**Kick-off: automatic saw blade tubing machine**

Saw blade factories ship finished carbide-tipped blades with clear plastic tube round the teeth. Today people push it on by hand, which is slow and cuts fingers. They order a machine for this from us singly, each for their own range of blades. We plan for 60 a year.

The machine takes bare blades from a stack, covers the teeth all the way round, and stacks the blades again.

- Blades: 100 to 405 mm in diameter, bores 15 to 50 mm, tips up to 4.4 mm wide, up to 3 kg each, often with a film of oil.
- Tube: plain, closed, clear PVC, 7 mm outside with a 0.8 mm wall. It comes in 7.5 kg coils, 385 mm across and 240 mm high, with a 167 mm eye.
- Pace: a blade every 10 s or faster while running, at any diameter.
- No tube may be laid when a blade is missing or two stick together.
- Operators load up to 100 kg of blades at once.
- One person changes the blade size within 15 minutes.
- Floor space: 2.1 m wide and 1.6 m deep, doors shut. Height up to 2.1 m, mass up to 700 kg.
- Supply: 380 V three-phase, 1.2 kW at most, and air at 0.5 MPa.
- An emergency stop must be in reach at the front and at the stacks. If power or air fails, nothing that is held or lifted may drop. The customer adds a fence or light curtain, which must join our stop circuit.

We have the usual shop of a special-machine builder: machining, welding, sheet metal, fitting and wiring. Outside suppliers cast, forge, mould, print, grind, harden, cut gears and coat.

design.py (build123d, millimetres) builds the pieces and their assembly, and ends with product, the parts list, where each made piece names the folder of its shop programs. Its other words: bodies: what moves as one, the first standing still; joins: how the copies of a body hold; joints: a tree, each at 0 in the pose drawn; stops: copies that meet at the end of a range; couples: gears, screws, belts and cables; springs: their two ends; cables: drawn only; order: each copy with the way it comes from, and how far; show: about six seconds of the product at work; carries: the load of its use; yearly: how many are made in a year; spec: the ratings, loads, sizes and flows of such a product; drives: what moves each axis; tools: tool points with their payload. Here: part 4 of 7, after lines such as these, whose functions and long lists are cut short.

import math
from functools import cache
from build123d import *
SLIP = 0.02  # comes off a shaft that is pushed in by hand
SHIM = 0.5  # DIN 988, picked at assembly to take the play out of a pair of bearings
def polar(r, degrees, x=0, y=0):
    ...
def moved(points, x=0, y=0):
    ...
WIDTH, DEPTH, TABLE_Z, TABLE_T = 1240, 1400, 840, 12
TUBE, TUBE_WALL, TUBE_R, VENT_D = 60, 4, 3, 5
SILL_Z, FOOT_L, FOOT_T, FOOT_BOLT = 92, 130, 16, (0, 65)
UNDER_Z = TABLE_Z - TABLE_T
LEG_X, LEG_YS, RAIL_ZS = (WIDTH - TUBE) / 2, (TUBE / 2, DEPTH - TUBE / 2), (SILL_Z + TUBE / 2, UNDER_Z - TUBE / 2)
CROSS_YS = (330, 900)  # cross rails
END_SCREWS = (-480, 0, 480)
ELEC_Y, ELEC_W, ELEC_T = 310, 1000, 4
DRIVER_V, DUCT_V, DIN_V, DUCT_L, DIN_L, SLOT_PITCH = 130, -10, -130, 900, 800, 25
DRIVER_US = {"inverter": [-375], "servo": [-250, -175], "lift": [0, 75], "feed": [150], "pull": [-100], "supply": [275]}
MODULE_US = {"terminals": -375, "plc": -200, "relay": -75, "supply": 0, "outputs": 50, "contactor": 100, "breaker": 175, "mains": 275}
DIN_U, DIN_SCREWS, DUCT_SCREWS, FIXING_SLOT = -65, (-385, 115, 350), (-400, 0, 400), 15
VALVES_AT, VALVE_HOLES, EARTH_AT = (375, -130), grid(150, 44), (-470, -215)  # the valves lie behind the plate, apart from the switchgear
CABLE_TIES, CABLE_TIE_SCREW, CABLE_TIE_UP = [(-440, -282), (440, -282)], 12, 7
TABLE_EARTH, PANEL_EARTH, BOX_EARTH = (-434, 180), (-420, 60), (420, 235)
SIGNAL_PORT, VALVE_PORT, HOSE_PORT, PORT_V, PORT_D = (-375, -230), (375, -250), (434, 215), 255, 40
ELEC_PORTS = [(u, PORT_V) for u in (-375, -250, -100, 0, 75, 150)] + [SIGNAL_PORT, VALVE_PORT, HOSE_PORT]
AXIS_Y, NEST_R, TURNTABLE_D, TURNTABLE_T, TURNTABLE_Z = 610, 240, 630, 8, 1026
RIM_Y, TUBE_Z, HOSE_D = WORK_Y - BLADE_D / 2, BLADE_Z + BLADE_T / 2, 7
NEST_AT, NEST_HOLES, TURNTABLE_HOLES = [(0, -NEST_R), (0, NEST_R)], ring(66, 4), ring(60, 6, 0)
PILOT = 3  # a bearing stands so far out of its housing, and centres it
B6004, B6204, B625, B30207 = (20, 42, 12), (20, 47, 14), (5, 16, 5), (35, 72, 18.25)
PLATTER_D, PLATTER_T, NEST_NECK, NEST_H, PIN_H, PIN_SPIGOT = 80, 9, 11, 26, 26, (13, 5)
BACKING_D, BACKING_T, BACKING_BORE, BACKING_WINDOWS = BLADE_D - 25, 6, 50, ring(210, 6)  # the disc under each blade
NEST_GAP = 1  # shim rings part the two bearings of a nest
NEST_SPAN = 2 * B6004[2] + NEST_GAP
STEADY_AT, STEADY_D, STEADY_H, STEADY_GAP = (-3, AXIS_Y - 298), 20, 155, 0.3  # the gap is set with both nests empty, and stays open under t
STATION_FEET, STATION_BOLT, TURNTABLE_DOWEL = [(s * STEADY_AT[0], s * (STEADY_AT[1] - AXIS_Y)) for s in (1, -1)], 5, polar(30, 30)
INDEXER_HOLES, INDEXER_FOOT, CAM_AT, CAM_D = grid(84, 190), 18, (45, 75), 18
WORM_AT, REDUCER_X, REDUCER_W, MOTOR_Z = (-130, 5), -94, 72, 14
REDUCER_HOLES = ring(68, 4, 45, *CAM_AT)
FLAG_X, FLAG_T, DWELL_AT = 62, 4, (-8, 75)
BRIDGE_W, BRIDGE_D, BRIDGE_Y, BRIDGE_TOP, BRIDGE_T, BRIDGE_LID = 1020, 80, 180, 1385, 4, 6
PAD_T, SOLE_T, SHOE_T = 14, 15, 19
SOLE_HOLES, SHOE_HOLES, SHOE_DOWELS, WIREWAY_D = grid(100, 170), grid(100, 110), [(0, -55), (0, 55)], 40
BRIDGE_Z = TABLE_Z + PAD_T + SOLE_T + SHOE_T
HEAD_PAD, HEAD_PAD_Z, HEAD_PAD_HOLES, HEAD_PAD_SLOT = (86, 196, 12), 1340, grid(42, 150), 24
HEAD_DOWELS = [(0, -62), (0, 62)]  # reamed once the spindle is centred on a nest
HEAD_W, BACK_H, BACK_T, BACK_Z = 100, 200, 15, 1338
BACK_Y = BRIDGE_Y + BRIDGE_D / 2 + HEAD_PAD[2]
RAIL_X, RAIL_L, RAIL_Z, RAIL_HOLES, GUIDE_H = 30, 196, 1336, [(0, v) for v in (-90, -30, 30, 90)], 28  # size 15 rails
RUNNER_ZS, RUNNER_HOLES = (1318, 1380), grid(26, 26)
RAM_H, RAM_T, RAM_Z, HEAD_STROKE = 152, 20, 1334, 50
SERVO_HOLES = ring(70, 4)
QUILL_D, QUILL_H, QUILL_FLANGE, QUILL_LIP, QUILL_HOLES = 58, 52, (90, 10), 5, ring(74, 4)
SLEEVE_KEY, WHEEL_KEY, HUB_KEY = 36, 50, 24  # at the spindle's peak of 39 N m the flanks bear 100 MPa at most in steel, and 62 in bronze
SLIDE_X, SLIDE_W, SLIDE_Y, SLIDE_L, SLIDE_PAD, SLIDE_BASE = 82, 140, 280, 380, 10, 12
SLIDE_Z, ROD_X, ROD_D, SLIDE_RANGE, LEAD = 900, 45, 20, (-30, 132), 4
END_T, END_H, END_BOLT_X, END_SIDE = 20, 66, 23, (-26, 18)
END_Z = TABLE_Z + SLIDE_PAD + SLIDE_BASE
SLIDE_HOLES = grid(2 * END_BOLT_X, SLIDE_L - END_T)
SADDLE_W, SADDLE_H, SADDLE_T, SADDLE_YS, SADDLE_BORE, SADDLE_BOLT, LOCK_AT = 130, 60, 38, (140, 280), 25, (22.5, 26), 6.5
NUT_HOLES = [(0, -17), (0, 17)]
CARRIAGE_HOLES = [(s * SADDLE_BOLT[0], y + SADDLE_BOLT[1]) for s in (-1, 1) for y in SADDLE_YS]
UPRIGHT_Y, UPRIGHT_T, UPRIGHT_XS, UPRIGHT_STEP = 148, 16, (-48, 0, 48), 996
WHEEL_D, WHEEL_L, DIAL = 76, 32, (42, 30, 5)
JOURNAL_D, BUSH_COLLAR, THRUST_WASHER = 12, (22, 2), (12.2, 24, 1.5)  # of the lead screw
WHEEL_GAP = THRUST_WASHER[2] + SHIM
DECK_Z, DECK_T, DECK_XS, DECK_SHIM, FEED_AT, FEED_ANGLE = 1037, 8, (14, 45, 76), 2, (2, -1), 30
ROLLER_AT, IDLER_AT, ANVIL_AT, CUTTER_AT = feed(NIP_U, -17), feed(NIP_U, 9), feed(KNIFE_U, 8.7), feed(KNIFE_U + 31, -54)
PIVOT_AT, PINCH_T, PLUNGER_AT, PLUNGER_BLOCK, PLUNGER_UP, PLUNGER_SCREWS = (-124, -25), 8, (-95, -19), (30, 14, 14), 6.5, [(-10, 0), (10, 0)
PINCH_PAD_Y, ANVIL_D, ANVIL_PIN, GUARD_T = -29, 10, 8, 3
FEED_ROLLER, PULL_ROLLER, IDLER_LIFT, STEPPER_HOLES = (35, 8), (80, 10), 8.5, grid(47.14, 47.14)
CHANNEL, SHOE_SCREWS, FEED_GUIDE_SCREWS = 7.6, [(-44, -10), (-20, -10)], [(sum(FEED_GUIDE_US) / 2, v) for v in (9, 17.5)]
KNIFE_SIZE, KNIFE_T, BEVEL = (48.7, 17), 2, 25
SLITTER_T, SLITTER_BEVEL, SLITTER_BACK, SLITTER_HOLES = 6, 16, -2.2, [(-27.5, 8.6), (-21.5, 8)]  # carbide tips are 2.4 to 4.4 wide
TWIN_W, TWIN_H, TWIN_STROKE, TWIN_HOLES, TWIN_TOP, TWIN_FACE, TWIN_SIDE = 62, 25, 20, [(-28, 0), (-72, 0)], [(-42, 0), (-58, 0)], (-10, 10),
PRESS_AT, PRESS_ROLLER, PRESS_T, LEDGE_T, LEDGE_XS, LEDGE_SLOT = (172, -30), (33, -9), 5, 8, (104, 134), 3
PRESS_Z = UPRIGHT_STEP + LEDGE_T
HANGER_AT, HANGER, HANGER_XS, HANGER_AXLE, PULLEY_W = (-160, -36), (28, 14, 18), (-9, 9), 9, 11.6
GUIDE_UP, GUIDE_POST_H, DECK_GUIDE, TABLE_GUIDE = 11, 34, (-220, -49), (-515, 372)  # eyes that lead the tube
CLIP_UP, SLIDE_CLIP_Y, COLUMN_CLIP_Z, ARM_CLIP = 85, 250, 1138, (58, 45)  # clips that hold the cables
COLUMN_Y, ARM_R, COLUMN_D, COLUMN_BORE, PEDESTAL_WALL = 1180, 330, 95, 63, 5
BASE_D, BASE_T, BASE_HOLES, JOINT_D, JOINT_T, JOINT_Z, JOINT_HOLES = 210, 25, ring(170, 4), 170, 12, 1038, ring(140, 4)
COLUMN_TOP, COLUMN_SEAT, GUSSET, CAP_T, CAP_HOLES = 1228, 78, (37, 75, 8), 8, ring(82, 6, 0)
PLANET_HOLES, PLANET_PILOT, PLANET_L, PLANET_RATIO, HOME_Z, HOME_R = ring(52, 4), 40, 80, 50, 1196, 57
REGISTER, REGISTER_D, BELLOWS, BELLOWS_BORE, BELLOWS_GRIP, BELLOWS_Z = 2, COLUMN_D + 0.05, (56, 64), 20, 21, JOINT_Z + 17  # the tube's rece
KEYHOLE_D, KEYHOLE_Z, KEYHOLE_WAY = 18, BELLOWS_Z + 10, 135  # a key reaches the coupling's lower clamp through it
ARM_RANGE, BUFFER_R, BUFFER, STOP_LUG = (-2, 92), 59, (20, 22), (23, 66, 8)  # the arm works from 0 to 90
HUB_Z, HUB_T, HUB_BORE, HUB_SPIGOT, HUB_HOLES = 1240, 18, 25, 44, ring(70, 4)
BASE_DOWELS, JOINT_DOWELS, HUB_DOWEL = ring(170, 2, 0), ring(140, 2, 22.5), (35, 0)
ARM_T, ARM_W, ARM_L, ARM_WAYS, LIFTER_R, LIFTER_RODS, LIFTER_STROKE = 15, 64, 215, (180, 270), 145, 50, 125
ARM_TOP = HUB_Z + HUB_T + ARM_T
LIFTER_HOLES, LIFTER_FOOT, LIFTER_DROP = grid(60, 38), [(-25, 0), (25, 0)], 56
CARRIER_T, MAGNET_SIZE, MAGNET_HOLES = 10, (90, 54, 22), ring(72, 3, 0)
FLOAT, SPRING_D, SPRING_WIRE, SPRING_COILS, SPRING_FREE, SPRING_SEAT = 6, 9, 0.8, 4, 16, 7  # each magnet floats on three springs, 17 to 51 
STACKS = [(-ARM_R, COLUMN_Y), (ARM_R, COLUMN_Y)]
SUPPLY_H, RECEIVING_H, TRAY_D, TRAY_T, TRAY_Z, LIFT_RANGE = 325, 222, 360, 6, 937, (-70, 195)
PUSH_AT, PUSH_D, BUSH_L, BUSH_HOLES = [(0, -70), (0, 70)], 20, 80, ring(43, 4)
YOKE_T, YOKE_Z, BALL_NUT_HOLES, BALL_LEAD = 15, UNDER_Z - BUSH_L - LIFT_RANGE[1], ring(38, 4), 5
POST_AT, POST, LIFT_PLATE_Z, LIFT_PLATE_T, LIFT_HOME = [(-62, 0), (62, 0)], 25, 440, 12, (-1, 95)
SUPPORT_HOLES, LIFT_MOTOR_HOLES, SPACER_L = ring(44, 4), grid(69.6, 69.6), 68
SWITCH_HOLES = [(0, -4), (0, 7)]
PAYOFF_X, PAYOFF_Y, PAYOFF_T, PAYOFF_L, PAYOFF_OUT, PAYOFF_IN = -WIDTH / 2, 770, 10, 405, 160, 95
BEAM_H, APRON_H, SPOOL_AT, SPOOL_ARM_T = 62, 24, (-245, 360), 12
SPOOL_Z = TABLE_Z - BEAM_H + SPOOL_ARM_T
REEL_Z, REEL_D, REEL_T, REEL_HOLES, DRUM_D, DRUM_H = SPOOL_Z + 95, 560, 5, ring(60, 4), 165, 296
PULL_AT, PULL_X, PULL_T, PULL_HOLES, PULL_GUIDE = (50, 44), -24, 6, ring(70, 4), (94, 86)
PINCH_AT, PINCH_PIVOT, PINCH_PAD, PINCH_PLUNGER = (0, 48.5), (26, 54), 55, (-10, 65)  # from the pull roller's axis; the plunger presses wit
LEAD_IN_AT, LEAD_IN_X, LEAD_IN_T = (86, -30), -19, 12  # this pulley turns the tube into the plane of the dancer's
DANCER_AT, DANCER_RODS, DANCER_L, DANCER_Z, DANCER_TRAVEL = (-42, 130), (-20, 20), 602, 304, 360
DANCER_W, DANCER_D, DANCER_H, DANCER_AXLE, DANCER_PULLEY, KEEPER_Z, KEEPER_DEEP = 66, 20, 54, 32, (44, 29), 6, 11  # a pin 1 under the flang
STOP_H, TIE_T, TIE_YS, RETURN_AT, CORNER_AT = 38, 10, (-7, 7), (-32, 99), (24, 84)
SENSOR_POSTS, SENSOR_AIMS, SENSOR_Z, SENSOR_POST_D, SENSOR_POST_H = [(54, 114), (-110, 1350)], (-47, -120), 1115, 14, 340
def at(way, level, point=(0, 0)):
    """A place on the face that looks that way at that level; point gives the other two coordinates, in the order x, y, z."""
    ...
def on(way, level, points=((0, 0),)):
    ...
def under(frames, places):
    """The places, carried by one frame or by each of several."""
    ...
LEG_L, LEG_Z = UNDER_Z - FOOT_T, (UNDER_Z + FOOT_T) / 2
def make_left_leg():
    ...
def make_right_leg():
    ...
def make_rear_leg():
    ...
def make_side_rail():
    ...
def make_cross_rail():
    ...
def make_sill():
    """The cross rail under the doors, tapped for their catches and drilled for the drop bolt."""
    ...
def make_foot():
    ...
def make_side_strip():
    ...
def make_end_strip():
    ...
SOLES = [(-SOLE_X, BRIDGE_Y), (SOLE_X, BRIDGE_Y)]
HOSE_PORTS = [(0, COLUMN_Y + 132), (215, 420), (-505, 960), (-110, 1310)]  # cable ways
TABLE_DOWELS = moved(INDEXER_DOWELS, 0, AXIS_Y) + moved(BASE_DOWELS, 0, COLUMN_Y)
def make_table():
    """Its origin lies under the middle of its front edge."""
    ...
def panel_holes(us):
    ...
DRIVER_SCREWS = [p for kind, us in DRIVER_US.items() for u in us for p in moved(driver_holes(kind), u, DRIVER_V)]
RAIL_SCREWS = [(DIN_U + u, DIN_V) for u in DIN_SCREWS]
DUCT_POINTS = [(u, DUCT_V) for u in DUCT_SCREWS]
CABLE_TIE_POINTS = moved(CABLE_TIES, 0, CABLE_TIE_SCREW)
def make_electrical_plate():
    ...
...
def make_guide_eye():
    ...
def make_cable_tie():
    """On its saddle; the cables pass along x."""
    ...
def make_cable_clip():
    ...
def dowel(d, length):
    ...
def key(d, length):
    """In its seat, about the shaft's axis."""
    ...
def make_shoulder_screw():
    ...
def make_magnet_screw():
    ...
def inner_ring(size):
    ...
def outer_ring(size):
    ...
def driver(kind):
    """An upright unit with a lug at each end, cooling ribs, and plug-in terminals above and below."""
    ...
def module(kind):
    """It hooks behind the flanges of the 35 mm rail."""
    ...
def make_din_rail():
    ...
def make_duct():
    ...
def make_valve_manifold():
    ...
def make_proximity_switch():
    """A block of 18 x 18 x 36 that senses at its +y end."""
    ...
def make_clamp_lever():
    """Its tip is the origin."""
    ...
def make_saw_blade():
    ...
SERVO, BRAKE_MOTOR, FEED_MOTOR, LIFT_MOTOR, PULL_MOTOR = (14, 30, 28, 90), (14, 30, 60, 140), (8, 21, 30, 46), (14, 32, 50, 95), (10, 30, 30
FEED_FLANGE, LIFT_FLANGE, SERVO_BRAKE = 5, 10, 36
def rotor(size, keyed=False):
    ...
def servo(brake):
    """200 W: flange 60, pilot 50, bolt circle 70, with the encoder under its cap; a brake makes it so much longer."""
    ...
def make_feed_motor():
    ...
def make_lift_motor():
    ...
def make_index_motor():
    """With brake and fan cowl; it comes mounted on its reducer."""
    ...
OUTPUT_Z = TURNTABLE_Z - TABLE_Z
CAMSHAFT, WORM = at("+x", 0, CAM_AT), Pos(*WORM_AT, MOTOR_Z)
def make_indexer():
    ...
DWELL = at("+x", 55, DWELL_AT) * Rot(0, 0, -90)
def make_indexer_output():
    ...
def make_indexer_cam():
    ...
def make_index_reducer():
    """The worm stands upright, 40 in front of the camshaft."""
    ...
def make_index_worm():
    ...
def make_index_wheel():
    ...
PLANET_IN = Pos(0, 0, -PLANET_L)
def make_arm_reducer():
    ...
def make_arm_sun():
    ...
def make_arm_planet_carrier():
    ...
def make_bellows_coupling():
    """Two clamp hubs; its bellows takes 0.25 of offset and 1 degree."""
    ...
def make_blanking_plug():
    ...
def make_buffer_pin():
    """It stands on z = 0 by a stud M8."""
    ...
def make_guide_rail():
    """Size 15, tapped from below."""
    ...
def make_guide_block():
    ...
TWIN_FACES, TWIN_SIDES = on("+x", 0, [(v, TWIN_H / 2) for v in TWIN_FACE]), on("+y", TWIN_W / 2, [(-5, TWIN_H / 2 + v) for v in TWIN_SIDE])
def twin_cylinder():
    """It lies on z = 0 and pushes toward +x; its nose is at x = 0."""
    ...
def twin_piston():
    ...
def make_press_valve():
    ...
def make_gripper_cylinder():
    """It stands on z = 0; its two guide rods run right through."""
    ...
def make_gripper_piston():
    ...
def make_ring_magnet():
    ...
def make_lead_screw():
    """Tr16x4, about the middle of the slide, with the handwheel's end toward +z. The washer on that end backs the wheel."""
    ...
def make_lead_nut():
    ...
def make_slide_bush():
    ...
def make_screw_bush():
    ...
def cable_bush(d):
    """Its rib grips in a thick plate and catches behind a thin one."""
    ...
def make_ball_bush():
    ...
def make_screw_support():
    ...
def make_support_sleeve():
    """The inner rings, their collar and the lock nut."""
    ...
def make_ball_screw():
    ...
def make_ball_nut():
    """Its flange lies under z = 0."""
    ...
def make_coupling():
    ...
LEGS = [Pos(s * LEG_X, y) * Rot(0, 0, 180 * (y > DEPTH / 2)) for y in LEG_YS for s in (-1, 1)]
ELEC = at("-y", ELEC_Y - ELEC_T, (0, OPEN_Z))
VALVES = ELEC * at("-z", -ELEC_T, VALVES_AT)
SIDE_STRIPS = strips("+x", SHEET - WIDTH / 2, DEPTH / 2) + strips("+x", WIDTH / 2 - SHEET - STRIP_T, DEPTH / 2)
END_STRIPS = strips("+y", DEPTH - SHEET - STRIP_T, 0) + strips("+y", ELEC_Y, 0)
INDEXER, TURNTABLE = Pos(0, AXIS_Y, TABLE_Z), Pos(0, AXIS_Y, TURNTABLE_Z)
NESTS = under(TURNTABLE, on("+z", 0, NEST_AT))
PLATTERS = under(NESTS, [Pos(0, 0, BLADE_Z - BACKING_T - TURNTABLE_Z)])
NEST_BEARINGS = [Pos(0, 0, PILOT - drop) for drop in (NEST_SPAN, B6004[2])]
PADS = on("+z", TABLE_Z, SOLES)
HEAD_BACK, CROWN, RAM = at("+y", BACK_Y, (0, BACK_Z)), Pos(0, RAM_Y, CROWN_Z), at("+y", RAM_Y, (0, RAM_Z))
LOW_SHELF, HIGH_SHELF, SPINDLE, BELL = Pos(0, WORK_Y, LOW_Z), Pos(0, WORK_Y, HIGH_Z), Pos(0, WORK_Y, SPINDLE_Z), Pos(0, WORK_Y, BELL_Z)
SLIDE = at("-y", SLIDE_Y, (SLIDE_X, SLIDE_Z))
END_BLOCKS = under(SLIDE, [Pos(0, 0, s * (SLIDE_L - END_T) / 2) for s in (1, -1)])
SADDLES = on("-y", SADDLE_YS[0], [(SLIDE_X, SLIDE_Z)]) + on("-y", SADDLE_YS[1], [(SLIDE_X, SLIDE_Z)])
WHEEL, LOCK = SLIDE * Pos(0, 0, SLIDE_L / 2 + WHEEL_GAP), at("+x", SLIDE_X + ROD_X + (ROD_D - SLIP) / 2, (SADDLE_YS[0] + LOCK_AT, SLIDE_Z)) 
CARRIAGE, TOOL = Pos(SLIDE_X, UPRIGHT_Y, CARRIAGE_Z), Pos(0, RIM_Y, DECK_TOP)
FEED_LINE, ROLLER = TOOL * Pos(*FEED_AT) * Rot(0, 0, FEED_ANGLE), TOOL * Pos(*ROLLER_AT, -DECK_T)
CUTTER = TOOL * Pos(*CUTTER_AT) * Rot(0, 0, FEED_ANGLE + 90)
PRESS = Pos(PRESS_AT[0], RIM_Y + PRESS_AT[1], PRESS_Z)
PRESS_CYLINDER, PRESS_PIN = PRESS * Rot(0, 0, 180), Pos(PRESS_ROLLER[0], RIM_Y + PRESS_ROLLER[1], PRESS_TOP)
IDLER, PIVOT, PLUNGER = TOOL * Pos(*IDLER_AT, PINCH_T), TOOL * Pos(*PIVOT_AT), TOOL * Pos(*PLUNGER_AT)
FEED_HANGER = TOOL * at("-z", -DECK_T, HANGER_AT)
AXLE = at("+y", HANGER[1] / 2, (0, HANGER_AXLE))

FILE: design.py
COLUMN, HUB = Pos(0, COLUMN_Y, JOINT_Z), Pos(0, COLUMN_Y, HUB_Z)
COLUMN_BEARINGS = [Pos(0, COLUMN_Y, COLUMN_TOP - drop) for drop in (COLUMN_SEAT, B30207[2])]
BUFFER_HALF = math.degrees(math.asin((BUFFER[0] + STOP_LUG[2]) / 2 / BUFFER_R))
STOP_LUG_WAYS = (90 + ARM_RANGE[0] - BUFFER_HALF, 90 + ARM_RANGE[1] + BUFFER_HALF)
CLIPS = [CARRIAGE * SLIDE_CLIP, at("+y", COLUMN_Y + COLUMN_D / 2, (0, COLUMN_CLIP_Z)) * Rot(0, 0, 90), Pos(*polar(*ARM_CLIP, 0, COLUMN_Y), ARM_TOP) * Rot(0, 0, ARM_CLIP[1])]
HOME = at("-y", COLUMN_Y - COLUMN_D / 2, (0, HOME_Z))
LIFTERS = [Pos(0, COLUMN_Y, ARM_TOP) * Rot(0, 0, way) * Pos(LIFTER_R, 0) for way in ARM_WAYS]

ARM_TIES = under(HUB * Pos(0, 0, HUB_T), under(FORK_TIES, [Pos(0, -CABLE_TIE_SCREW)]))
CARRIERS = under(LIFTERS, [Pos(ARM_R - LIFTER_R, 0, -LIFTER_DROP - CARRIER_T)])
MAGNETS = under(CARRIERS, [Pos(0, 0, -FLOAT)])
MAGNET_SEATS = [under(magnet, on("+z", 0, MAGNET_HOLES)) for magnet in MAGNETS]
LIFTS = on("+z", LIFT_PLATE_Z, STACKS)
LIFT_DRIVE, YOKE, LIFT_SWITCH = Pos(0, 0, -LIFT_PLATE_T - SPACER_L), Pos(0, 0, YOKE_Z - YOKE_T - LIFT_PLATE_Z), Pos(*POST_AT[0]) * POST_SWITCH
PAYOFF = Pos(PAYOFF_X, PAYOFF_Y, TABLE_Z)
PAYOFF_TOP = PAYOFF * Pos(0, 0, PAYOFF_T)
SPOOL = Pos(PAYOFF_X + SPOOL_AT[0], PAYOFF_Y + SPOOL_AT[1], SPOOL_Z)
SPOOL_SHAFT, REEL = SPOOL * at("-z", QUILL_H - QUILL_LIP), SPOOL * Pos(0, 0, REEL_Z - SPOOL_Z)
PULL = PAYOFF_TOP * at("+x", PULL_X, PULL_AT)
PULL_ROLL = PULL * Pos(0, 0, IDLER_LIFT + B625[2] / 2) * Rot(180, 0, 0)
PINCH, PINCH_PIN, PINCH_BLOCK = PULL * Pos(*PINCH_AT, PINCH_T), PULL * Pos(*PINCH_PIVOT), PULL * Pos(*PINCH_PLUNGER)
LEAD_IN = PAYOFF * at("+x", LEAD_IN_X, LEAD_IN_AT)
RETURN_HANGER, CORNER = PAYOFF_TOP * Pos(*RETURN_AT), PAYOFF_TOP * Pos(*CORNER_AT, GUIDE_POST_H)
DANCER = Pos(PAYOFF_X + DANCER_AT[0], PAYOFF_Y + DANCER_AT[1], DANCER_Z)
DANCER_PIN, VANE = DANCER * at("-y", -DANCER_D / 2, (0, DANCER_AXLE)), DANCER * at("-x", -DANCER_W / 2)
STOPS = under(DANCER * Pos(DANCER_RODS[0], 0), [Pos(0, 0, -STOP_H), Pos(0, 0, DANCER_H + DANCER_TRAVEL + STOP_H) * Rot(180, 0, 0)])
STOP_SWITCHES = under(STOPS, [STOP_SWITCH])
EYE_POSTS = [PAYOFF_TOP * Pos(*SENSOR_POSTS[0]), Pos(*SENSOR_POSTS[1], TABLE_Z)]
EYE_ARMS = [Pos(post.position.X, post.position.Y, SENSOR_Z) * Rot(0, 0, aim) for post, aim in zip(EYE_POSTS, SENSOR_AIMS)]
EYES = under(EYE_ARMS, on("-x", -48, [(0, 10)]))


if __name__ == "__main__":
    assembly = Compound(children=[
        # Welded frame
        *[p * make_foot() for p in LEGS],  # Foot
        Pos(-LEG_X, LEG_YS[0], LEG_Z) * make_left_leg(),  # Left leg-1
        Pos(LEG_X, LEG_YS[0], LEG_Z) * make_right_leg(),  # Right leg-1
        *[p * make_rear_leg() for p in under(LEGS[2:], [Pos(0, 0, LEG_Z)])],  # Rear leg
        *[p * make_side_rail() for p in [at(way, DEPTH / 2, (s * LEG_X, z)) * Rot(0, 0, 90) for s, way in ((-1, "+y"), (1, "-y")) for z in RAIL_ZS]],  # Side rail
        at("+x", 0, (LEG_YS[0], RAIL_ZS[0])) * Rot(0, 0, -90) * make_sill(),  # Sill-1
        *[p * make_cross_rail() for p in [at("+x", 0, (y, RAIL_ZS[0])) * Rot(0, 0, 180) for y in (CROSS_YS[0], LEG_YS[1])]],  # Cross rail
        *[p * make_cross_rail() for p in [at("+x", 0, (y, RAIL_ZS[1])) * Rot(0, 0, 180) for y in (*LEG_YS, *CROSS_YS)]],  # Cross rail
        *[p * make_side_strip() for p in SIDE_STRIPS[:2]],  # Side strip
        *[p * make_side_strip() for p in SIDE_STRIPS[2:]],  # Side strip
        *[p * make_end_strip() for p in END_STRIPS],  # End strip
        Pos(0, TUBE + FLOOR_L / 2, SILL_Z + TUBE - 4) * make_cabinet_floor(),  # Cabinet floor-1
        Pos(0, 0, UNDER_Z) * make_table(),  # Table-1
        *[p * make_bridge_pad() for p in PADS],  # Bridge pad
        Pos(SLIDE_X, SLIDE_Y, TABLE_Z) * make_slide_pad(),  # Slide pad-1
        *[p * nut(16) for p in under(LEGS, on("+z", FOOT_T, [FOOT_BOLT]))],  # Nut M16
        *[p * hex_bolt(16, 40) for p in under(LEGS, on("+z", 40, [FOOT_BOLT]))],  # Levelling bolt
        at("-z", UNDER_Z, TABLE_EARTH) * washer(6.4, 11, 0.7),  # Toothed washer-1
        at("-z", UNDER_Z - 0.7, TABLE_EARTH) * cap_screw(6, 12),  # Cap screw M6x12-1
        Pos(*TABLE_GUIDE, TABLE_Z) * make_guide_post(),  # Guide post-1
        at("-z", UNDER_Z, TABLE_GUIDE) * cap_screw(6, 20),  # Cap screw M6x20-1
        Pos(*TABLE_GUIDE, TABLE_Z + GUIDE_POST_H) * Rot(0, 0, 120) * make_guide_eye(),  # Guide eye-1
        *[p * cable_bush(PORT_D) for p in on("+z", TABLE_Z, HOSE_PORTS[:2])],  # Cable bush 40
        *[p * cable_bush(22) for p in on("+z", TABLE_Z, HOSE_PORTS[2:])],  # Cable bush 22
        at("-z", UNDER_Z, SOLES[1]) * cable_bush(PORT_D),  # Cable bush 40-3
        *[p * dowel(8, 30) for p in on("+z", UNDER_Z, TABLE_DOWELS)],  # Dowel
        # Stack lifts
        *[p * make_ball_bush() for p in under(on("+z", UNDER_Z, STACKS), on("+z", 0, PUSH_AT))],  # Ball bush
        *[p * cap_screw(5, 16) for p in under(on("+z", UNDER_Z, STACKS), under(on("+z", 0, PUSH_AT), on("-z", -8, BUSH_HOLES)))],  # Cap screw M5x16
        LIFTS[0] * Pos(0, 0, -LIFT_PLATE_T) * make_lift_plate(),  # Lift plate-1
        LIFTS[0] * make_screw_support(),  # Screw support-1
        LIFTS[0] * make_support_sleeve(),  # Support sleeve-1
        *[p * cap_screw(4, 12) for p in under(LIFTS[0], on("+z", 5, SUPPORT_HOLES))],  # Cap screw M4x12
        LIFTS[0] * make_ball_screw(),  # Ball screw-1
        LIFTS[0] * YOKE * make_ball_nut(),  # Ball nut-1
        LIFTS[0] * LIFT_DRIVE * Pos(0, 0, 12) * make_coupling(),  # Coupling-1
        *[p * make_motor_spacer() for p in under(LIFTS[0] * LIFT_DRIVE, on("+z", 0, LIFT_MOTOR_HOLES))],  # Motor spacer
        LIFTS[0] * LIFT_DRIVE * make_lift_motor(),  # Lift motor-1
        LIFTS[0] * LIFT_DRIVE * rotor(LIFT_MOTOR),  # Lift rotor-1
        *[p * cap_screw(6, 90) for p in under(LIFTS[0] * LIFT_DRIVE, on("-z", -LIFT_FLANGE, LIFT_MOTOR_HOLES))],  # Cap screw M6x90
        LIFTS[0] * YOKE * make_lift_yoke(),  # Lift yoke-1
        *[p * make_push_rod() for p in under(LIFTS[0] * YOKE, on("+z", YOKE_T, PUSH_AT))],  # Push rod
        *[p * cap_screw(8, 30) for p in under(LIFTS[0] * YOKE, on("-z", 0, PUSH_AT))],  # Cap screw M8x30
        *[p * cap_screw(5, 25) for p in under(LIFTS[0] * YOKE, on("-z", -10, BALL_NUT_HOLES))],  # Cap screw M5x25
        LIFTS[0] * Pos(*POST_AT[0]) * make_lift_post(),  # Lift post-1
        LIFTS[0] * LIFT_SWITCH * make_proximity_switch(),  # Proximity switch-1
        *[p * cap_screw(3, 20) for p in under(LIFTS[0] * LIFT_SWITCH, on("+z", 14, SWITCH_HOLES))],  # Cap screw M3x20
        LIFTS[0] * Pos(*POST_AT[1]) * make_lift_post(),  # Lift post-2
        *[p * cap_screw(10, 30) for p in under(LIFTS[0], on("-z", -LIFT_PLATE_T, POST_AT))],  # Cap screw M10x30
        *[p * flat_screw(10, 30) for p in on("+z", TABLE_Z, moved(POST_AT, *STACKS[0]))],  # Countersunk screw M10x30
        LIFTS[1] * Pos(0, 0, -LIFT_PLATE_T) * make_lift_plate(),  # Lift plate-2
        LIFTS[1] * make_screw_support(),  # Screw support-2
        LIFTS[1] * make_support_sleeve(),  # Support sleeve-2
        *[p * cap_screw(4, 12) for p in under(LIFTS[1], on("+z", 5, SUPPORT_HOLES))],  # Cap screw M4x12
        LIFTS[1] * make_ball_screw(),  # Ball screw-2
        LIFTS[1] * YOKE * make_ball_nut(),  # Ball nut-2
        LIFTS[1] * LIFT_DRIVE * Pos(0, 0, 12) * make_coupling(),  # Coupling-2
        *[p * make_motor_spacer() for p in under(LIFTS[1] * LIFT_DRIVE, on("+z", 0, LIFT_MOTOR_HOLES))],  # Motor spacer
        LIFTS[1] * LIFT_DRIVE * make_lift_motor(),  # Lift motor-2
        LIFTS[1] * LIFT_DRIVE * rotor(LIFT_MOTOR),  # Lift rotor-2
        *[p * cap_screw(6, 90) for p in under(LIFTS[1] * LIFT_DRIVE, on("-z", -LIFT_FLANGE, LIFT_MOTOR_HOLES))],  # Cap screw M6x90
        LIFTS[1] * YOKE * make_lift_yoke(),  # Lift yoke-2
        *[p * make_push_rod() for p in under(LIFTS[1] * YOKE, on("+z", YOKE_T, PUSH_AT))],  # Push rod
        *[p * cap_screw(8, 30) for p in under(LIFTS[1] * YOKE, on("-z", 0, PUSH_AT))],  # Cap screw M8x30
        *[p * cap_screw(5, 25) for p in under(LIFTS[1] * YOKE, on("-z", -10, BALL_NUT_HOLES))],  # Cap screw M5x25
        LIFTS[1] * Pos(*POST_AT[0]) * make_lift_post(),  # Lift post-3
        LIFTS[1] * LIFT_SWITCH * make_proximity_switch(),  # Proximity switch-2
        *[p * cap_screw(3, 20) for p in under(LIFTS[1] * LIFT_SWITCH, on("+z", 14, SWITCH_HOLES))],  # Cap screw M3x20
        LIFTS[1] * Pos(*POST_AT[1]) * make_lift_post(),  # Lift post-4
        *[p * cap_screw(10, 30) for p in under(LIFTS[1], on("-z", -LIFT_PLATE_T, POST_AT))],  # Cap screw M10x30
        *[p * flat_screw(10, 30) for p in on("+z", TABLE_Z, moved(POST_AT, *STACKS[1]))],  # Countersunk screw M10x30
        # Electrical plate
        ELEC * Pos(0, 0, -ELEC_T) * make_electrical_plate(),  # Electrical plate-1
        *[p * cable_bush(PORT_D) for p in under(ELEC, on("+z", 0, ELEC_PORTS))],  # Cable bush 40
        ELEC * at("-z", -ELEC_T, EARTH_AT) * cap_screw(6, 20),  # Earth stud-1
        ELEC * Pos(*EARTH_AT) * washer(6.4, 11, 0.7),  # Toothed washer-2
        ELEC * Pos(*EARTH_AT, 0.7) * nut(6),  # Nut M6-1
        *[p * driver("inverter") for p in under(ELEC, on("+z", 0, [(u, DRIVER_V) for u in DRIVER_US["inverter"]]))],  # Inverter
        *[p * driver("servo") for p in under(ELEC, on("+z", 0, [(u, DRIVER_V) for u in DRIVER_US["servo"]]))],  # Servo driver
        *[p * driver("lift") for p in under(ELEC, on("+z", 0, [(u, DRIVER_V) for u in DRIVER_US["lift"]]))],  # Lift driver
        *[p * driver("feed") for p in under(ELEC, on("+z", 0, [(u, DRIVER_V) for u in DRIVER_US["feed"]]))],  # Feed driver
        *[p * driver("pull") for p in under(ELEC, on("+z", 0, [(u, DRIVER_V) for u in DRIVER_US["pull"]]))],  # Pull driver
        *[p * driver("supply") for p in under(ELEC, on("+z", 0, [(u, DRIVER_V) for u in DRIVER_US["supply"]]))],  # Stepper supply
        *[p * lock_washer(4) for p in under(ELEC, on("+z", 2, DRIVER_SCREWS))],  # Lock washer M4
        *[p * LOCKED[4] * button_screw(4, 6) for p in under(ELEC, on("+z", 2, DRIVER_SCREWS))],  # Button screw M4x6
        ELEC * Pos(DIN_U, DIN_V) * make_din_rail(),  # DIN rail-1
        *[p * lock_washer(4) for p in under(ELEC, on("+z", 1, RAIL_SCREWS))],  # Lock washer M4
        *[p * LOCKED[4] * button_screw(4, 6) for p in under(ELEC, on("+z", 1, RAIL_SCREWS))],  # Button screw M4x6
        ELEC * Pos(MODULE_US["terminals"], DIN_V) * module("terminals"),  # Terminal block-1
        ELEC * Pos(MODULE_US["plc"], DIN_V) * module("plc"),  # PLC-1
        ELEC * Pos(MODULE_US["relay"], DIN_V) * module("relay"),  # Safety relay-1
        ELEC * Pos(MODULE_US["supply"], DIN_V) * module("supply"),  # Control supply-1
        ELEC * Pos(MODULE_US["outputs"], DIN_V) * module("outputs"),  # Output relays-1
        ELEC * Pos(MODULE_US["contactor"], DIN_V) * module("contactor"),  # Contactor-1
        ELEC * Pos(MODULE_US["breaker"], DIN_V) * module("breaker"),  # Breaker-1
        ELEC * Pos(MODULE_US["mains"], DIN_V) * module("mains"),  # Mains terminals-1
        ELEC * Pos(0, DUCT_V) * make_duct(),  # Duct-1
        *[p * make_cable_tie() for p in under(ELEC, on("+z", 0, CABLE_TIES))],  # Cable tie
        *[p * button_screw(4, 6) for p in under(ELEC, on("+z", 2, DUCT_POINTS + CABLE_TIE_POINTS))],  # Button screw M4x6
        VALVES * make_valve_manifold(),  # Valve manifold-1
        *[p * cap_screw(4, 30) for p in under(VALVES, on("+z", 24, VALVE_HOLES))],  # Cap screw M4x30
        *[p * lock_washer(5) for p in under(ELEC, on("+z", 0, panel_holes(END_SCREWS)))],  # Lock washer M5
        *[p * LOCKED[5] * button_screw(5, 10) for p in under(ELEC, on("+z", 0, panel_holes(END_SCREWS)))],  # Button screw M5x10
        # Indexer and turntable
        INDEXER * make_indexer(),  # Indexer-1
        INDEXER * make_indexer_output(),  # Indexer output-1
        INDEXER * CAMSHAFT * make_indexer_cam(),  # Indexer cam-1
        INDEXER * CAMSHAFT * Pos(0, 0, FLAG_X) * make_dwell_flag(),  # Dwell flag-1
        INDEXER * CAMSHAFT * Pos(0, 0, FLAG_X + FLAG_T) * lock_washer(6),  # Lock washer M6-1
        INDEXER * CAMSHAFT * Pos(0, 0, FLAG_X + FLAG_T) * LOCKED[6] * cap_screw(6, 16),  # Cap screw M6x16-1
        INDEXER * DWELL * make_proximity_switch(),  # Proximity switch-3
        *[p * cap_screw(3, 20) for p in under(INDEXER * DWELL, on("+z", 14, SWITCH_HOLES))],  # Cap screw M3x20
        INDEXER * make_index_reducer(),  # Index reducer-1
        INDEXER * WORM * make_index_worm(),  # Index worm-1
        INDEXER * CAMSHAFT * make_index_wheel(),  # Index wheel-1
        INDEXER * WORM * make_index_motor(),  # Index motor-1
        INDEXER * WORM * rotor(BRAKE_MOTOR, True),  # Index rotor-1
        *[p * cap_screw(6, 85) for p in under(INDEXER, on("-x", REDUCER_X - REDUCER_W, REDUCER_HOLES))],  # Cap screw M6x85
        *[p * cap_screw(10, 30) for p in under(INDEXER, on("+z", INDEXER_FOOT, INDEXER_HOLES))],  # Cap screw M10x30
        Pos(*STEADY_AT, TABLE_Z) * make_steady_post(),  # Steady post-1
        Pos(*STEADY_AT, TABLE_Z + STEADY_H) * nut(10),  # Nut M10-1
        Pos(*STEADY_AT, TURNTABLE_Z - STATION_BOLT - HEXAGONS[8][2] - STEADY_GAP - HEXAGONS[10][2]) * hex_bolt(10, 30),  # Steady bolt-1
        # Tool slide
        Pos(SLIDE_X, SLIDE_Y, TABLE_Z + SLIDE_PAD) * make_slide_base(),  # Slide base-1
        SADDLES[1] * make_saddle(),  # Saddle-1
        *[p * make_slide_bush() for p in under(SADDLES[1], on("+z", 25 - SADDLE_T, RODS))],  # Slide bush
        SADDLES[1] * make_lead_nut(),  # Lead nut-1
        SLIDE * make_lead_screw(),  # Lead screw-1
        *[p * cap_screw(4, 12) for p in under(SADDLES[1], on("+z", 6, NUT_HOLES))],  # Cap screw M4x12
        *[p * make_slide_rod() for p in under(SLIDE, on("+z", -SLIDE_L / 2, RODS))],  # Slide rod
        SADDLES[0] * make_saddle(),  # Saddle-2
        *[p * make_slide_bush() for p in under(SADDLES[0], on("+z", 25 - SADDLE_T, RODS))],  # Slide bush
        END_BLOCKS[0] * make_end_block(),  # End block-1
        END_BLOCKS[0] * at("-z", -END_T / 2) * make_screw_bush(),  # Screw bush-1
        END_BLOCKS[1] * make_end_block(),  # End block-2
        END_BLOCKS[1] * Pos(0, 0, END_T / 2) * make_screw_bush(),  # Screw bush-2
        *[p * washer(8.4, 24, 2) for p in under(SLIDE, on("+z", SLIDE_L / 2, RODS) + on("-z", -SLIDE_L / 2, RODS))],  # Wide washer M8
        *[p * button_screw(8, 16) for p in under(SLIDE, on("+z", SLIDE_L / 2 + 2, RODS) + on("-z", -SLIDE_L / 2 - 2, RODS))],  # Button screw M8x16
        WHEEL * Pos(0, 0, -WHEEL_GAP) * washer(*THRUST_WASHER),  # Thrust washer-1
        WHEEL * Pos(0, 0, -SHIM) * washer(JOURNAL_D + 0.1, 18, SHIM),  # Shim ring 18-1
        WHEEL * make_handwheel(),  # Handwheel-1
        WHEEL * at("+y", 13.5, (0, 7)) * set_screw(5, 8),  # Set screw M5x8-1
        WHEEL * Pos(0, 0, WHEEL_L - DIAL[2]) * make_dial_ring(),  # Dial ring-1
        WHEEL * Pos(0, 0, WHEEL_L - DIAL[2]) * washer(6.4, 18, 1.6),  # Wide washer M6-1
        WHEEL * Pos(0, 0, WHEEL_L - DIAL[2] + 1.6) * button_screw(6, 12),  # Button screw M6x12-1
        LOCK * make_clamp_lever(),  # Clamp lever-1
        at("-x", SLIDE_X - SLIDE_W / 2, (SLIDE_Y, SLIDE_Z)) * make_slide_skirt(),  # Slide skirt-1
        *[p * lock_washer(5) for p in under(at("-x", SLIDE_X - SLIDE_W / 2, (SLIDE_Y, SLIDE_Z)), on("+z", 2, SKIRT_HOLES))],  # Lock washer M5
        *[p * LOCKED[5] * button_screw(5, 10) for p in under(at("-x", SLIDE_X - SLIDE_W / 2, (SLIDE_Y, SLIDE_Z)), on("+z", 2, SKIRT_HOLES))],  # Button screw M5x10
        *[p * cap_screw(8, 90) for p in on("+z", END_Z + END_H - 9, moved(SLIDE_HOLES, SLIDE_X, SLIDE_Y))],  # Cap screw M8x90
        CARRIAGE * make_carriage(),  # Carriage-1
        at("-y", UPRIGHT_Y, (SLIDE_X, UPRIGHT_Z)) * make_upright(),  # Upright-1
        *[p * flat_screw(8, 25) for p in under(CARRIAGE, on("-z", 0, [(x, 0) for x in UPRIGHT_XS]))],  # Countersunk screw M8x25
        CLIPS[0] * make_cable_clip(),  # Cable clip-1
        *[p * cap_screw(8, 25) for p in on("+z", UPRIGHT_Z, moved(CARRIAGE_HOLES, SLIDE_X))],  # Cap screw M8x25
        PRESS * Pos(0, 0, -LEDGE_T) * make_press_ledge(),  # Press ledge-1
        *[p * washer(6.4, 18, 1.6) for p in on("+z", PRESS_Z, moved(LEDGE_SCREWS, 0, RIM_Y))],  # Wide washer M6
        *[p * cap_screw(6, 20) for p in on("+z", PRESS_Z + 1.6, moved(LEDGE_SCREWS, 0, RIM_Y))],  # Cap screw M6x20
        Pos(0, UPRIGHT_Y, DECK_Z - DECK_SHIM) * make_deck_shim(),  # Deck shim-1
        TOOL * Pos(0, 0, -DECK_T) * make_tool_deck(),  # Tool deck-1
        TOOL * Pos(*ANVIL_AT) * make_anvil(),  # Anvil-1
        TOOL * at("+y", ANVIL_AT[1] + (ANVIL_PIN - SLIP) / 2 + 12, (ANVIL_AT[0], -DECK_T / 2)) * set_screw(4, 12),  # Set screw M4x12-1
        TOOL * at("-z", -DECK_T, DECK_GUIDE) * make_guide_eye(),  # Guide eye-2
        ROLLER * make_feed_motor(),  # Feed motor-1
        ROLLER * rotor(FEED_MOTOR),  # Feed rotor-1
        ROLLER * Pos(0, 0, DECK_T + TUBE_UP) * make_feed_roller(),  # Feed roller-1
        ROLLER * at("+x", 8.5, (0, DECK_T + TUBE_UP - 10)) * set_screw(4, 5),  # Set screw M4x5-1
        *[p * cap_screw(4, 12) for p in under(ROLLER, on("-z", -FEED_FLANGE, STEPPER_HOLES))],  # Cap screw M4x12
        FEED_HANGER * make_pulley_block(),  # Pulley block-1
        *[p * flat_screw(4, 16) for p in under(TOOL, on("+z", 0, moved(HANGER_SCREWS, *HANGER_AT)))],  # Countersunk screw M4x16
        FEED_HANGER * AXLE * Pos(0, 0, 6) * make_guide_pulley(),  # Guide pulley-1
        FEED_HANGER * AXLE * make_shoulder_screw(),  # Shoulder screw-1
        *[p * flat_screw(6, 20) for p in under(TOOL, on("+z", 0, DECK_SCREWS))],  # Countersunk screw M6x20
        TOOL * make_idler_lever(),  # Idler lever-1
        PIVOT * make_idler_spacer(),  # Idler spacer-1
        PIVOT * Pos(0, 0, IDLER_LIFT) * washer(5.3, 10, 1),  # Washer M5-1
        PIVOT * Pos(0, 0, IDLER_LIFT + 1) * cap_screw(5, 16),  # Cap screw M5x16-17
        IDLER * washer(5.3, 10, 1),  # Washer M5-2
        IDLER * Pos(0, 0, 1) * inner_ring(B625),  # Bearing 625 inner ring-1
        IDLER * Pos(0, 0, 1) * outer_ring(B625),  # Bearing 625 outer ring-1
        IDLER * Pos(0, 0, 1 + B625[2]) * cap_screw(5, 12),  # Cap screw M5x12-1
        PLUNGER * make_plunger_block(),  # Plunger block-1
        *[p * cap_screw(4, 20) for p in under(PLUNGER, on("+z", PLUNGER_BLOCK[2], PLUNGER_SCREWS))],  # Cap screw M4x20
        TOOL * at("+y", PINCH_PAD_Y, (PLUNGER_AT[0], PLUNGER_UP)) * spring_plunger(8, 16, 4, 1.5),  # Idler plunger-1
        FEED_LINE * make_feed_guide(),  # Feed guide-1
        FEED_LINE * make_guide_shoe(),  # Guide shoe-1
        TOOL * Pos(0, 0, TUBE_UP) * make_slitter(),  # Slitter-1
        *[p * cap_screw(3, 12) for p in under(FEED_LINE, on("+z", TUBE_UP + SLITTER_T / 2, SLITTER_HOLES))],  # Cap screw M3x12
        CUTTER * twin_cylinder(),  # Cutter cylinder-1
        CUTTER * twin_piston(),  # Cutter piston-1
        CUTTER * Pos(-10, TWIN_W / 2, TWIN_H / 2) * Rot(-90, 0, 0) * make_knife(),  # Knife-1
        *[p * lock_washer(3) for p in under(CUTTER, under(TWIN_SIDES, [Pos(0, 0, KNIFE_T)]))],  # Lock washer M3
        *[p * LOCKED[3] * cap_screw(3, 8) for p in under(CUTTER, under(TWIN_SIDES, [Pos(0, 0, KNIFE_T)]))],  # Cap screw M3x8
        *[p * cap_screw(4, 25) for p in under(CUTTER, on("+z", TWIN_H - 5, TWIN_HOLES))],  # Cap screw M4x25
        FEED_LINE * Pos(0, 0, SHOE_H) * make_shoe_cover(),  # Shoe cover-1
        *[p * cap_screw(4, 30) for p in under(FEED_LINE, on("+z", SHOE_H + GUARD_T, SHOE_SCREWS + FEED_GUIDE_SCREWS))],  # Cap screw M4x30
        PRESS_CYLINDER * twin_cylinder(),  # Press cylinder-1
        PRESS_CYLINDER * twin_piston(),  # Press piston-1
        PRESS * Pos(0, 0, TWIN_H / 2) * make_press_arm(),  # Press arm-1
        *[p * cap_screw(4, 12) for p in under(PRESS_CYLINDER, under(TWIN_FACES, [Pos(0, 0, PRESS_T)]))],  # Cap screw M4x12
        *[p * washer(5.3, 10, 1) for p in under(PRESS_PIN, [Location(), Pos(0, 0, 1)])],  # Washer M5
        PRESS_PIN * Pos(0, 0, 2) * inner_ring(B625),  # Bearing 625 inner ring-2
        PRESS_PIN * Pos(0, 0, 2) * outer_ring(B625),  # Bearing 625 outer ring-2
        PRESS_PIN * Pos(0, 0, 2 + B625[2]) * cap_screw(5, 12),  # Cap screw M5x12-2
        *[p * cap_screw(4, 25) for p in under(PRESS_CYLINDER, on("+z", TWIN_H - 5, TWIN_HOLES))],  # Cap screw M4x25
        PRESS_CYLINDER * Pos(0, 0, TWIN_H) * make_press_valve(),  # Press valve-1
        *[p * cap_screw(3, 25) for p in under(PRESS_CYLINDER, on("+z", TWIN_H + 20, TWIN_TOP))],  # Cap screw M3x25
        # Turntable and nests
        INDEXER * Pos(*TURNTABLE_DOWEL, OUTPUT_Z - 8) * dowel(6, 16),  # Dowel 6x16-1
        TURNTABLE * make_turntable(),  # Turntable-1

        *[p * nut(8) for p in under(TURNTABLE, on("-z", 0, STATION_FEET))],  # Thin nut M8
        *[p * hex_bolt(8, 12) for p in under(TURNTABLE, on("-z", -STATION_BOLT, STATION_FEET))],  # Station foot
        NESTS[0] * make_nest_housing(),  # Nest housing-1
        NESTS[0] * NEST_BEARINGS[0] * inner_ring(B6004),  # Bearing 6004 inner ring-1
        NESTS[0] * NEST_BEARINGS[0] * outer_ring(B6004),  # Bearing 6004 outer ring-1
        NESTS[0] * NEST_BEARINGS[0] * Pos(0, 0, B6004[2]) * washer(20.1, 28, NEST_GAP),  # Shim ring 28-1
        NESTS[0] * NEST_BEARINGS[0] * Pos(0, 0, B6004[2]) * washer(30, 41.9, NEST_GAP),  # Shim ring 42-1
        NESTS[0] * NEST_BEARINGS[1] * inner_ring(B6004),  # Bearing 6004 inner ring-2
        NESTS[0] * NEST_BEARINGS[1] * outer_ring(B6004),  # Bearing 6004 outer ring-2
        *[p * flat_screw(5, 16) for p in under(NESTS[0], on("+z", TURNTABLE_T, NEST_HOLES))],  # Countersunk screw M5x16
        PLATTERS[0] * make_nest_spindle(),  # Nest spindle-1
        NESTS[0] * at("-z", PILOT - NEST_SPAN) * washer(8.4, 24, 2),  # Wide washer M8-5
        NESTS[0] * at("-z", PILOT - NEST_SPAN - 2) * lock_washer(8),  # Lock washer M8-1
        NESTS[0] * at("-z", PILOT - NEST_SPAN - 2) * LOCKED[8] * button_screw(8, 16),  # Button screw M8x16-5
        PLATTERS[0] * make_bore_pin(),  # Bore pin-1
        PLATTERS[0] * Pos(0, 0, PIN_H - 7) * cap_screw(6, 35),  # Cap screw M6x35-1
        NESTS[1] * make_nest_housing(),  # Nest housing-2
        NESTS[1] * NEST_BEARINGS[0] * inner_ring(B6004),  # Bearing 6004 inner ring-3
        NESTS[1] * NEST_BEARINGS[0] * outer_ring(B6004),  # Bearing 6004 outer ring-3
        NESTS[1] * NEST_BEARINGS[0] * Pos(0, 0, B6004[2]) * washer(20.1, 28, NEST_GAP),  # Shim ring 28-2
        NESTS[1] * NEST_BEARINGS[0] * Pos(0, 0, B6004[2]) * washer(30, 41.9, NEST_GAP),  # Shim ring 42-2
        NESTS[1] * NEST_BEARINGS[1] * inner_ring(B6004),  # Bearing 6004 inner ring-4
        NESTS[1] * NEST_BEARINGS[1] * outer_ring(B6004),  # Bearing 6004 outer ring-4
        *[p * flat_screw(5, 16) for p in under(NESTS[1], on("+z", TURNTABLE_T, NEST_HOLES))],  # Countersunk screw M5x16
        PLATTERS[1] * make_nest_spindle(),  # Nest spindle-2
        NESTS[1] * at("-z", PILOT - NEST_SPAN) * washer(8.4, 24, 2),  # Wide washer M8-6
        NESTS[1] * at("-z", PILOT - NEST_SPAN - 2) * lock_washer(8),  # Lock washer M8-2
        NESTS[1] * at("-z", PILOT - NEST_SPAN - 2) * LOCKED[8] * button_screw(8, 16),  # Button screw M8x16-6
        PLATTERS[1] * make_bore_pin(),  # Bore pin-2
        PLATTERS[1] * Pos(0, 0, PIN_H - 7) * cap_screw(6, 35),  # Cap screw M6x35-2
        *[p * cap_screw(6, 20) for p in under(TURNTABLE, on("+z", TURNTABLE_T, TURNTABLE_HOLES))],  # Cap screw M6x20
        # Column and arm
        Pos(0, COLUMN_Y, TABLE_Z) * make_pedestal_foot(),  # Pedestal foot-1
        Pos(0, COLUMN_Y, TABLE_Z + BASE_T) * make_pedestal_tube(),  # Pedestal tube-1
        COLUMN * Pos(0, 0, -JOINT_T) * make_pedestal_flange(),  # Pedestal flange-1
        *[p * cap_screw(10, 35) for p in on("+z", TABLE_Z + BASE_T, moved(BASE_HOLES, 0, COLUMN_Y))],  # Cap screw M10x35
        *[p * dowel(6, 16) for p in under(COLUMN, on("+z", -8, JOINT_DOWELS))],  # Dowel 6x16
        COLUMN * make_column_flange(),  # Column flange-1
        Pos(0, COLUMN_Y, COLUMN_TOP) * make_column_tube(),  # Column tube-1
        *[p * make_column_gusset() for p in [Pos(0, COLUMN_Y, COLUMN_Z) * Rot(0, 0, 90 * k) * at("-y", 0, (COLUMN_D / 2, 0)) for k in range(4)]],  # Column gusset
        *[p * make_stop_lug() for p in [Pos(0, COLUMN_Y, COLUMN_TOP) * Rot(0, 0, a) * at("-y", 0, (COLUMN_D / 2, 0)) for a in STOP_LUG_WAYS]],  # Stop lug
        COLUMN * make_arm_reducer(),  # Arm reducer-1
        COLUMN * make_arm_planet_carrier(),  # Arm planet carrier-1
        COLUMN * PLANET_IN * make_arm_sun(),  # Arm sun-1
        COLUMN * PLANET_IN * servo(SERVO_BRAKE),  # Brake servo-1
        COLUMN * PLANET_IN * rotor(SERVO, True),  # Brake servo rotor-1
        *[p * cap_screw(5, 16) for p in under(COLUMN * PLANET_IN, on("-z", -8, SERVO_HOLES))],  # Cap screw M5x16
        *[p * cap_screw(5, 20) for p in under(COLUMN, on("+z", JOINT_T - REGISTER, PLANET_HOLES))],  # Cap screw M5x20
        HUB * make_arm_shaft(),  # Arm shaft-1
        *[p * inner_ring(B30207) for p in COLUMN_BEARINGS],  # Bearing 30207 inner ring
        *[p * outer_ring(B30207) for p in COLUMN_BEARINGS],  # Bearing 30207 outer ring
        Pos(0, COLUMN_Y, BELLOWS_Z) * Rot(0, 0, KEYHOLE_WAY - 60) * make_bellows_coupling(),  # Bellows coupling-1
        Pos(0, COLUMN_Y, COLUMN_TOP) * washer(56, 72, SHIM),  # Shim ring 72-1
        Pos(0, COLUMN_Y, COLUMN_TOP) * KEYHOLE * make_blanking_plug(),  # Blanking plug-1
        CLIPS[1] * make_cable_clip(),  # Cable clip-2
        Pos(0, COLUMN_Y, COLUMN_TOP) * make_column_cap(),  # Column cap-1
        *[p * flat_screw(4, 16) for p in on("+z", COLUMN_TOP + CAP_T, moved(CAP_HOLES, 0, COLUMN_Y))],  # Countersunk screw M4x16
        HOME * make_proximity_switch(),  # Proximity switch-4
        *[p * cap_screw(3, 20) for p in under(HOME, on("+z", 14, SWITCH_HOLES))],  # Cap screw M3x20
        HUB * Pos(0, 0, ARM_KEY_Z) * key(HUB_BORE, HUB_KEY),  # Key 8-1
        HUB * make_arm_hub(),  # Arm hub-1
        HUB * Pos(*HUB_DOWEL, HUB_T - 8) * dowel(6, 16),  # Dowel 6x16-4
        Pos(0, COLUMN_Y, ARM_TOP) * washer(10.5, 36, 3),  # Wide washer M10-1
        Pos(0, COLUMN_Y, ARM_TOP + 3) * lock_washer(10),  # Lock washer M10-1
        Pos(0, COLUMN_Y, ARM_TOP + 3) * LOCKED[10] * cap_screw(10, 20),  # Cap screw M10x20-1
        *[p * cap_screw(8, 20) for p in under(COLUMN, on("+z", JOINT_T, JOINT_HOLES))],  # Cap screw M8x20
        Pos(*STACKS[0], TABLE_Z) * make_supply_rod(),  # Supply rod-1
        Pos(*STACKS[1], TABLE_Z) * make_receiving_rod(),  # Receiving rod-1
        *[p * make_stack_tray() for p in on("+z", TRAY_Z, STACKS)],  # Stack tray
        *[p * flat_screw(8, 20) for p in under(on("+z", TRAY_Z, STACKS), on("+z", TRAY_T, PUSH_AT))],  # Countersunk screw M8x20
        *[p * make_backing_disc() for p in PLATTERS],  # Backing disc
        *[p * make_saw_blade() for p in under(PLATTERS, [Pos(0, 0, BACKING_T)])],  # Saw blade
        HUB * Pos(0, 0, HUB_T) * make_swing_arm(),  # Swing arm-1
        Pos(0, COLUMN_Y - HOME_R) * at("-z", HOME_Z + 34) * cap_screw(6, 40),  # Cap screw M6x40-1
        Pos(0, COLUMN_Y - HOME_R) * at("-z", HUB_Z + HUB_T) * nut(6),  # Nut M6-2
        HUB * at("-z", HUB_T, (0, BUFFER_R)) * make_buffer_pin(),  # Buffer pin-1
        LIFTERS[0] * make_gripper_cylinder(),  # Gripper cylinder-1
        LIFTERS[0] * make_gripper_piston(),  # Gripper piston-1
        *[p * cap_screw(6, 25) for p in under(LIFTERS[0], on("-z", -ARM_T, LIFTER_HOLES))],  # Cap screw M6x25
        CARRIERS[0] * make_magnet_carrier(),  # Magnet carrier-1
        *[p * make_magnet_spring() for p in MAGNET_SEATS[0]],  # Magnet spring
        MAGNETS[0] * make_ring_magnet(),  # Ring magnet-1
        *[p * make_magnet_screw() for p in MAGNET_SEATS[0]],  # Magnet screw
        *[p * cap_screw(6, 20) for p in under(LIFTERS[0], on("-z", -LIFTER_DROP - CARRIER_T, LIFTER_FOOT))],  # Cap screw M6x20
        LIFTERS[1] * make_gripper_cylinder(),  # Gripper cylinder-2
        LIFTERS[1] * make_gripper_piston(),  # Gripper piston-2
        *[p * cap_screw(6, 25) for p in under(LIFTERS[1], on("-z", -ARM_T, LIFTER_HOLES))],  # Cap screw M6x25
        CARRIERS[1] * make_magnet_carrier(),  # Magnet carrier-2
        *[p * make_magnet_spring() for p in MAGNET_SEATS[1]],  # Magnet spring
        MAGNETS[1] * make_ring_magnet(),  # Ring magnet-2
        *[p * make_magnet_screw() for p in MAGNET_SEATS[1]],  # Magnet screw
        *[p * cap_screw(6, 20) for p in under(LIFTERS[1], on("-z", -LIFTER_DROP - CARRIER_T, LIFTER_FOOT))],  # Cap screw M6x20
        *[p * cap_screw(6, 30) for p in under(HUB, on("+z", HUB_T + ARM_T, HUB_HOLES))],  # Cap screw M6x30
        CLIPS[2] * make_cable_clip(),  # Cable clip-3
        *[p * make_cable_tie() for p in ARM_TIES],  # Cable tie
        *[p * cap_screw(4, 12) for p in under(ARM_TIES, on("+z", 2, [(0, CABLE_TIE_SCREW)]))],  # Cap screw M4x12
        # Bridge
        *[p * make_sole_plate() for p in under(PADS, [Pos(0, 0, PAD_T)])],  # Sole plate
        *[p * washer(13, 24, 2.5) for p in under(PADS, on("+z", PAD_T + SOLE_T, SOLE_HOLES))],  # Washer M12
        *[p * cap_screw(12, 45) for p in under(PADS, on("+z", PAD_T + SOLE_T + 2.5, SOLE_HOLES))],  # Cap screw M12x45
        *[p * dowel(8, 45) for p in under(PADS, on("+z", 0, SHOE_DOWELS))],  # Dowel 8x45
        at("-y", BRIDGE_Y + BRIDGE_D / 2, (0, BRIDGE_Z)) * make_bridge_face(),  # Bridge face-1
        *[p * make_bridge_band() for p in on("-y", BRIDGE_Y, [(0, BRIDGE_Z)]) + on("+y", BRIDGE_Y, [(0, BRIDGE_Z)])],  # Bridge band
        *[p * make_bridge_side() for p in on("+x", -BRIDGE_W / 2, [(BRIDGE_Y, BRIDGE_Z)]) + on("-x", BRIDGE_W / 2, [(BRIDGE_Y, BRIDGE_Z)])],  # Bridge side
        Pos(0, BRIDGE_Y, BRIDGE_TOP - BRIDGE_LID) * make_bridge_lid(),  # Bridge lid-1
        at("-y", BRIDGE_Y - BAND_W / 2, (0, BRIDGE_Z)) * make_bridge_face(),  # Bridge face-2
        *[p * make_bridge_foot() for p in under(PADS, [Pos(0, 0, PAD_T + SOLE_T)])],  # Bridge foot
        at("-y", BACK_Y, (0, HEAD_PAD_Z)) * make_head_pad(),  # Head pad-1
        *[p * washer(13, 24, 2.5) for p in under(PADS, on("+z", PAD_T + SOLE_T + SHOE_T, SHOE_HOLES))],  # Washer M12
        *[p * cap_screw(12, 35) for p in under(PADS, on("+z", PAD_T + SOLE_T + SHOE_T + 2.5, SHOE_HOLES))],  # Cap screw M12x35
        # Head
        HEAD_BACK * make_head_back(),  # Head back-1
        *[p * dowel(6, 16) for p in on("+y", BACK_Y - 8, moved(HEAD_DOWELS, 0, HEAD_PAD_Z))],  # Dowel 6x16
        at("+y", BACK_Y + BACK_T, (-RAIL_X, RAIL_Z)) * make_guide_rail(),  # Guide rail-1
        *[p * make_guide_block() for p in on("+y", BACK_Y + BACK_T, [(-RAIL_X, z) for z in RUNNER_ZS])],  # Guide block
        at("+y", BACK_Y + BACK_T, (RAIL_X, RAIL_Z)) * make_guide_rail(),  # Guide rail-2
        *[p * make_guide_block() for p in on("+y", BACK_Y + BACK_T, [(RAIL_X, z) for z in RUNNER_ZS])],  # Guide block
        *[p * cap_screw(5, 16) for p in under(HEAD_BACK, on("-z", 6, BACK_RAILS))],  # Cap screw M5x16
        RAM * make_ram_plate(),  # Ram plate-1
        *[p * cap_screw(4, 25) for p in under(RAM, on("+z", RAM_T / 2, RAM_HOLES))],  # Cap screw M4x25
        LOW_SHELF * make_quill_shelf(),  # Quill shelf-1
        HIGH_SHELF * make_gearbox_shelf(),  # Gearbox shelf-1
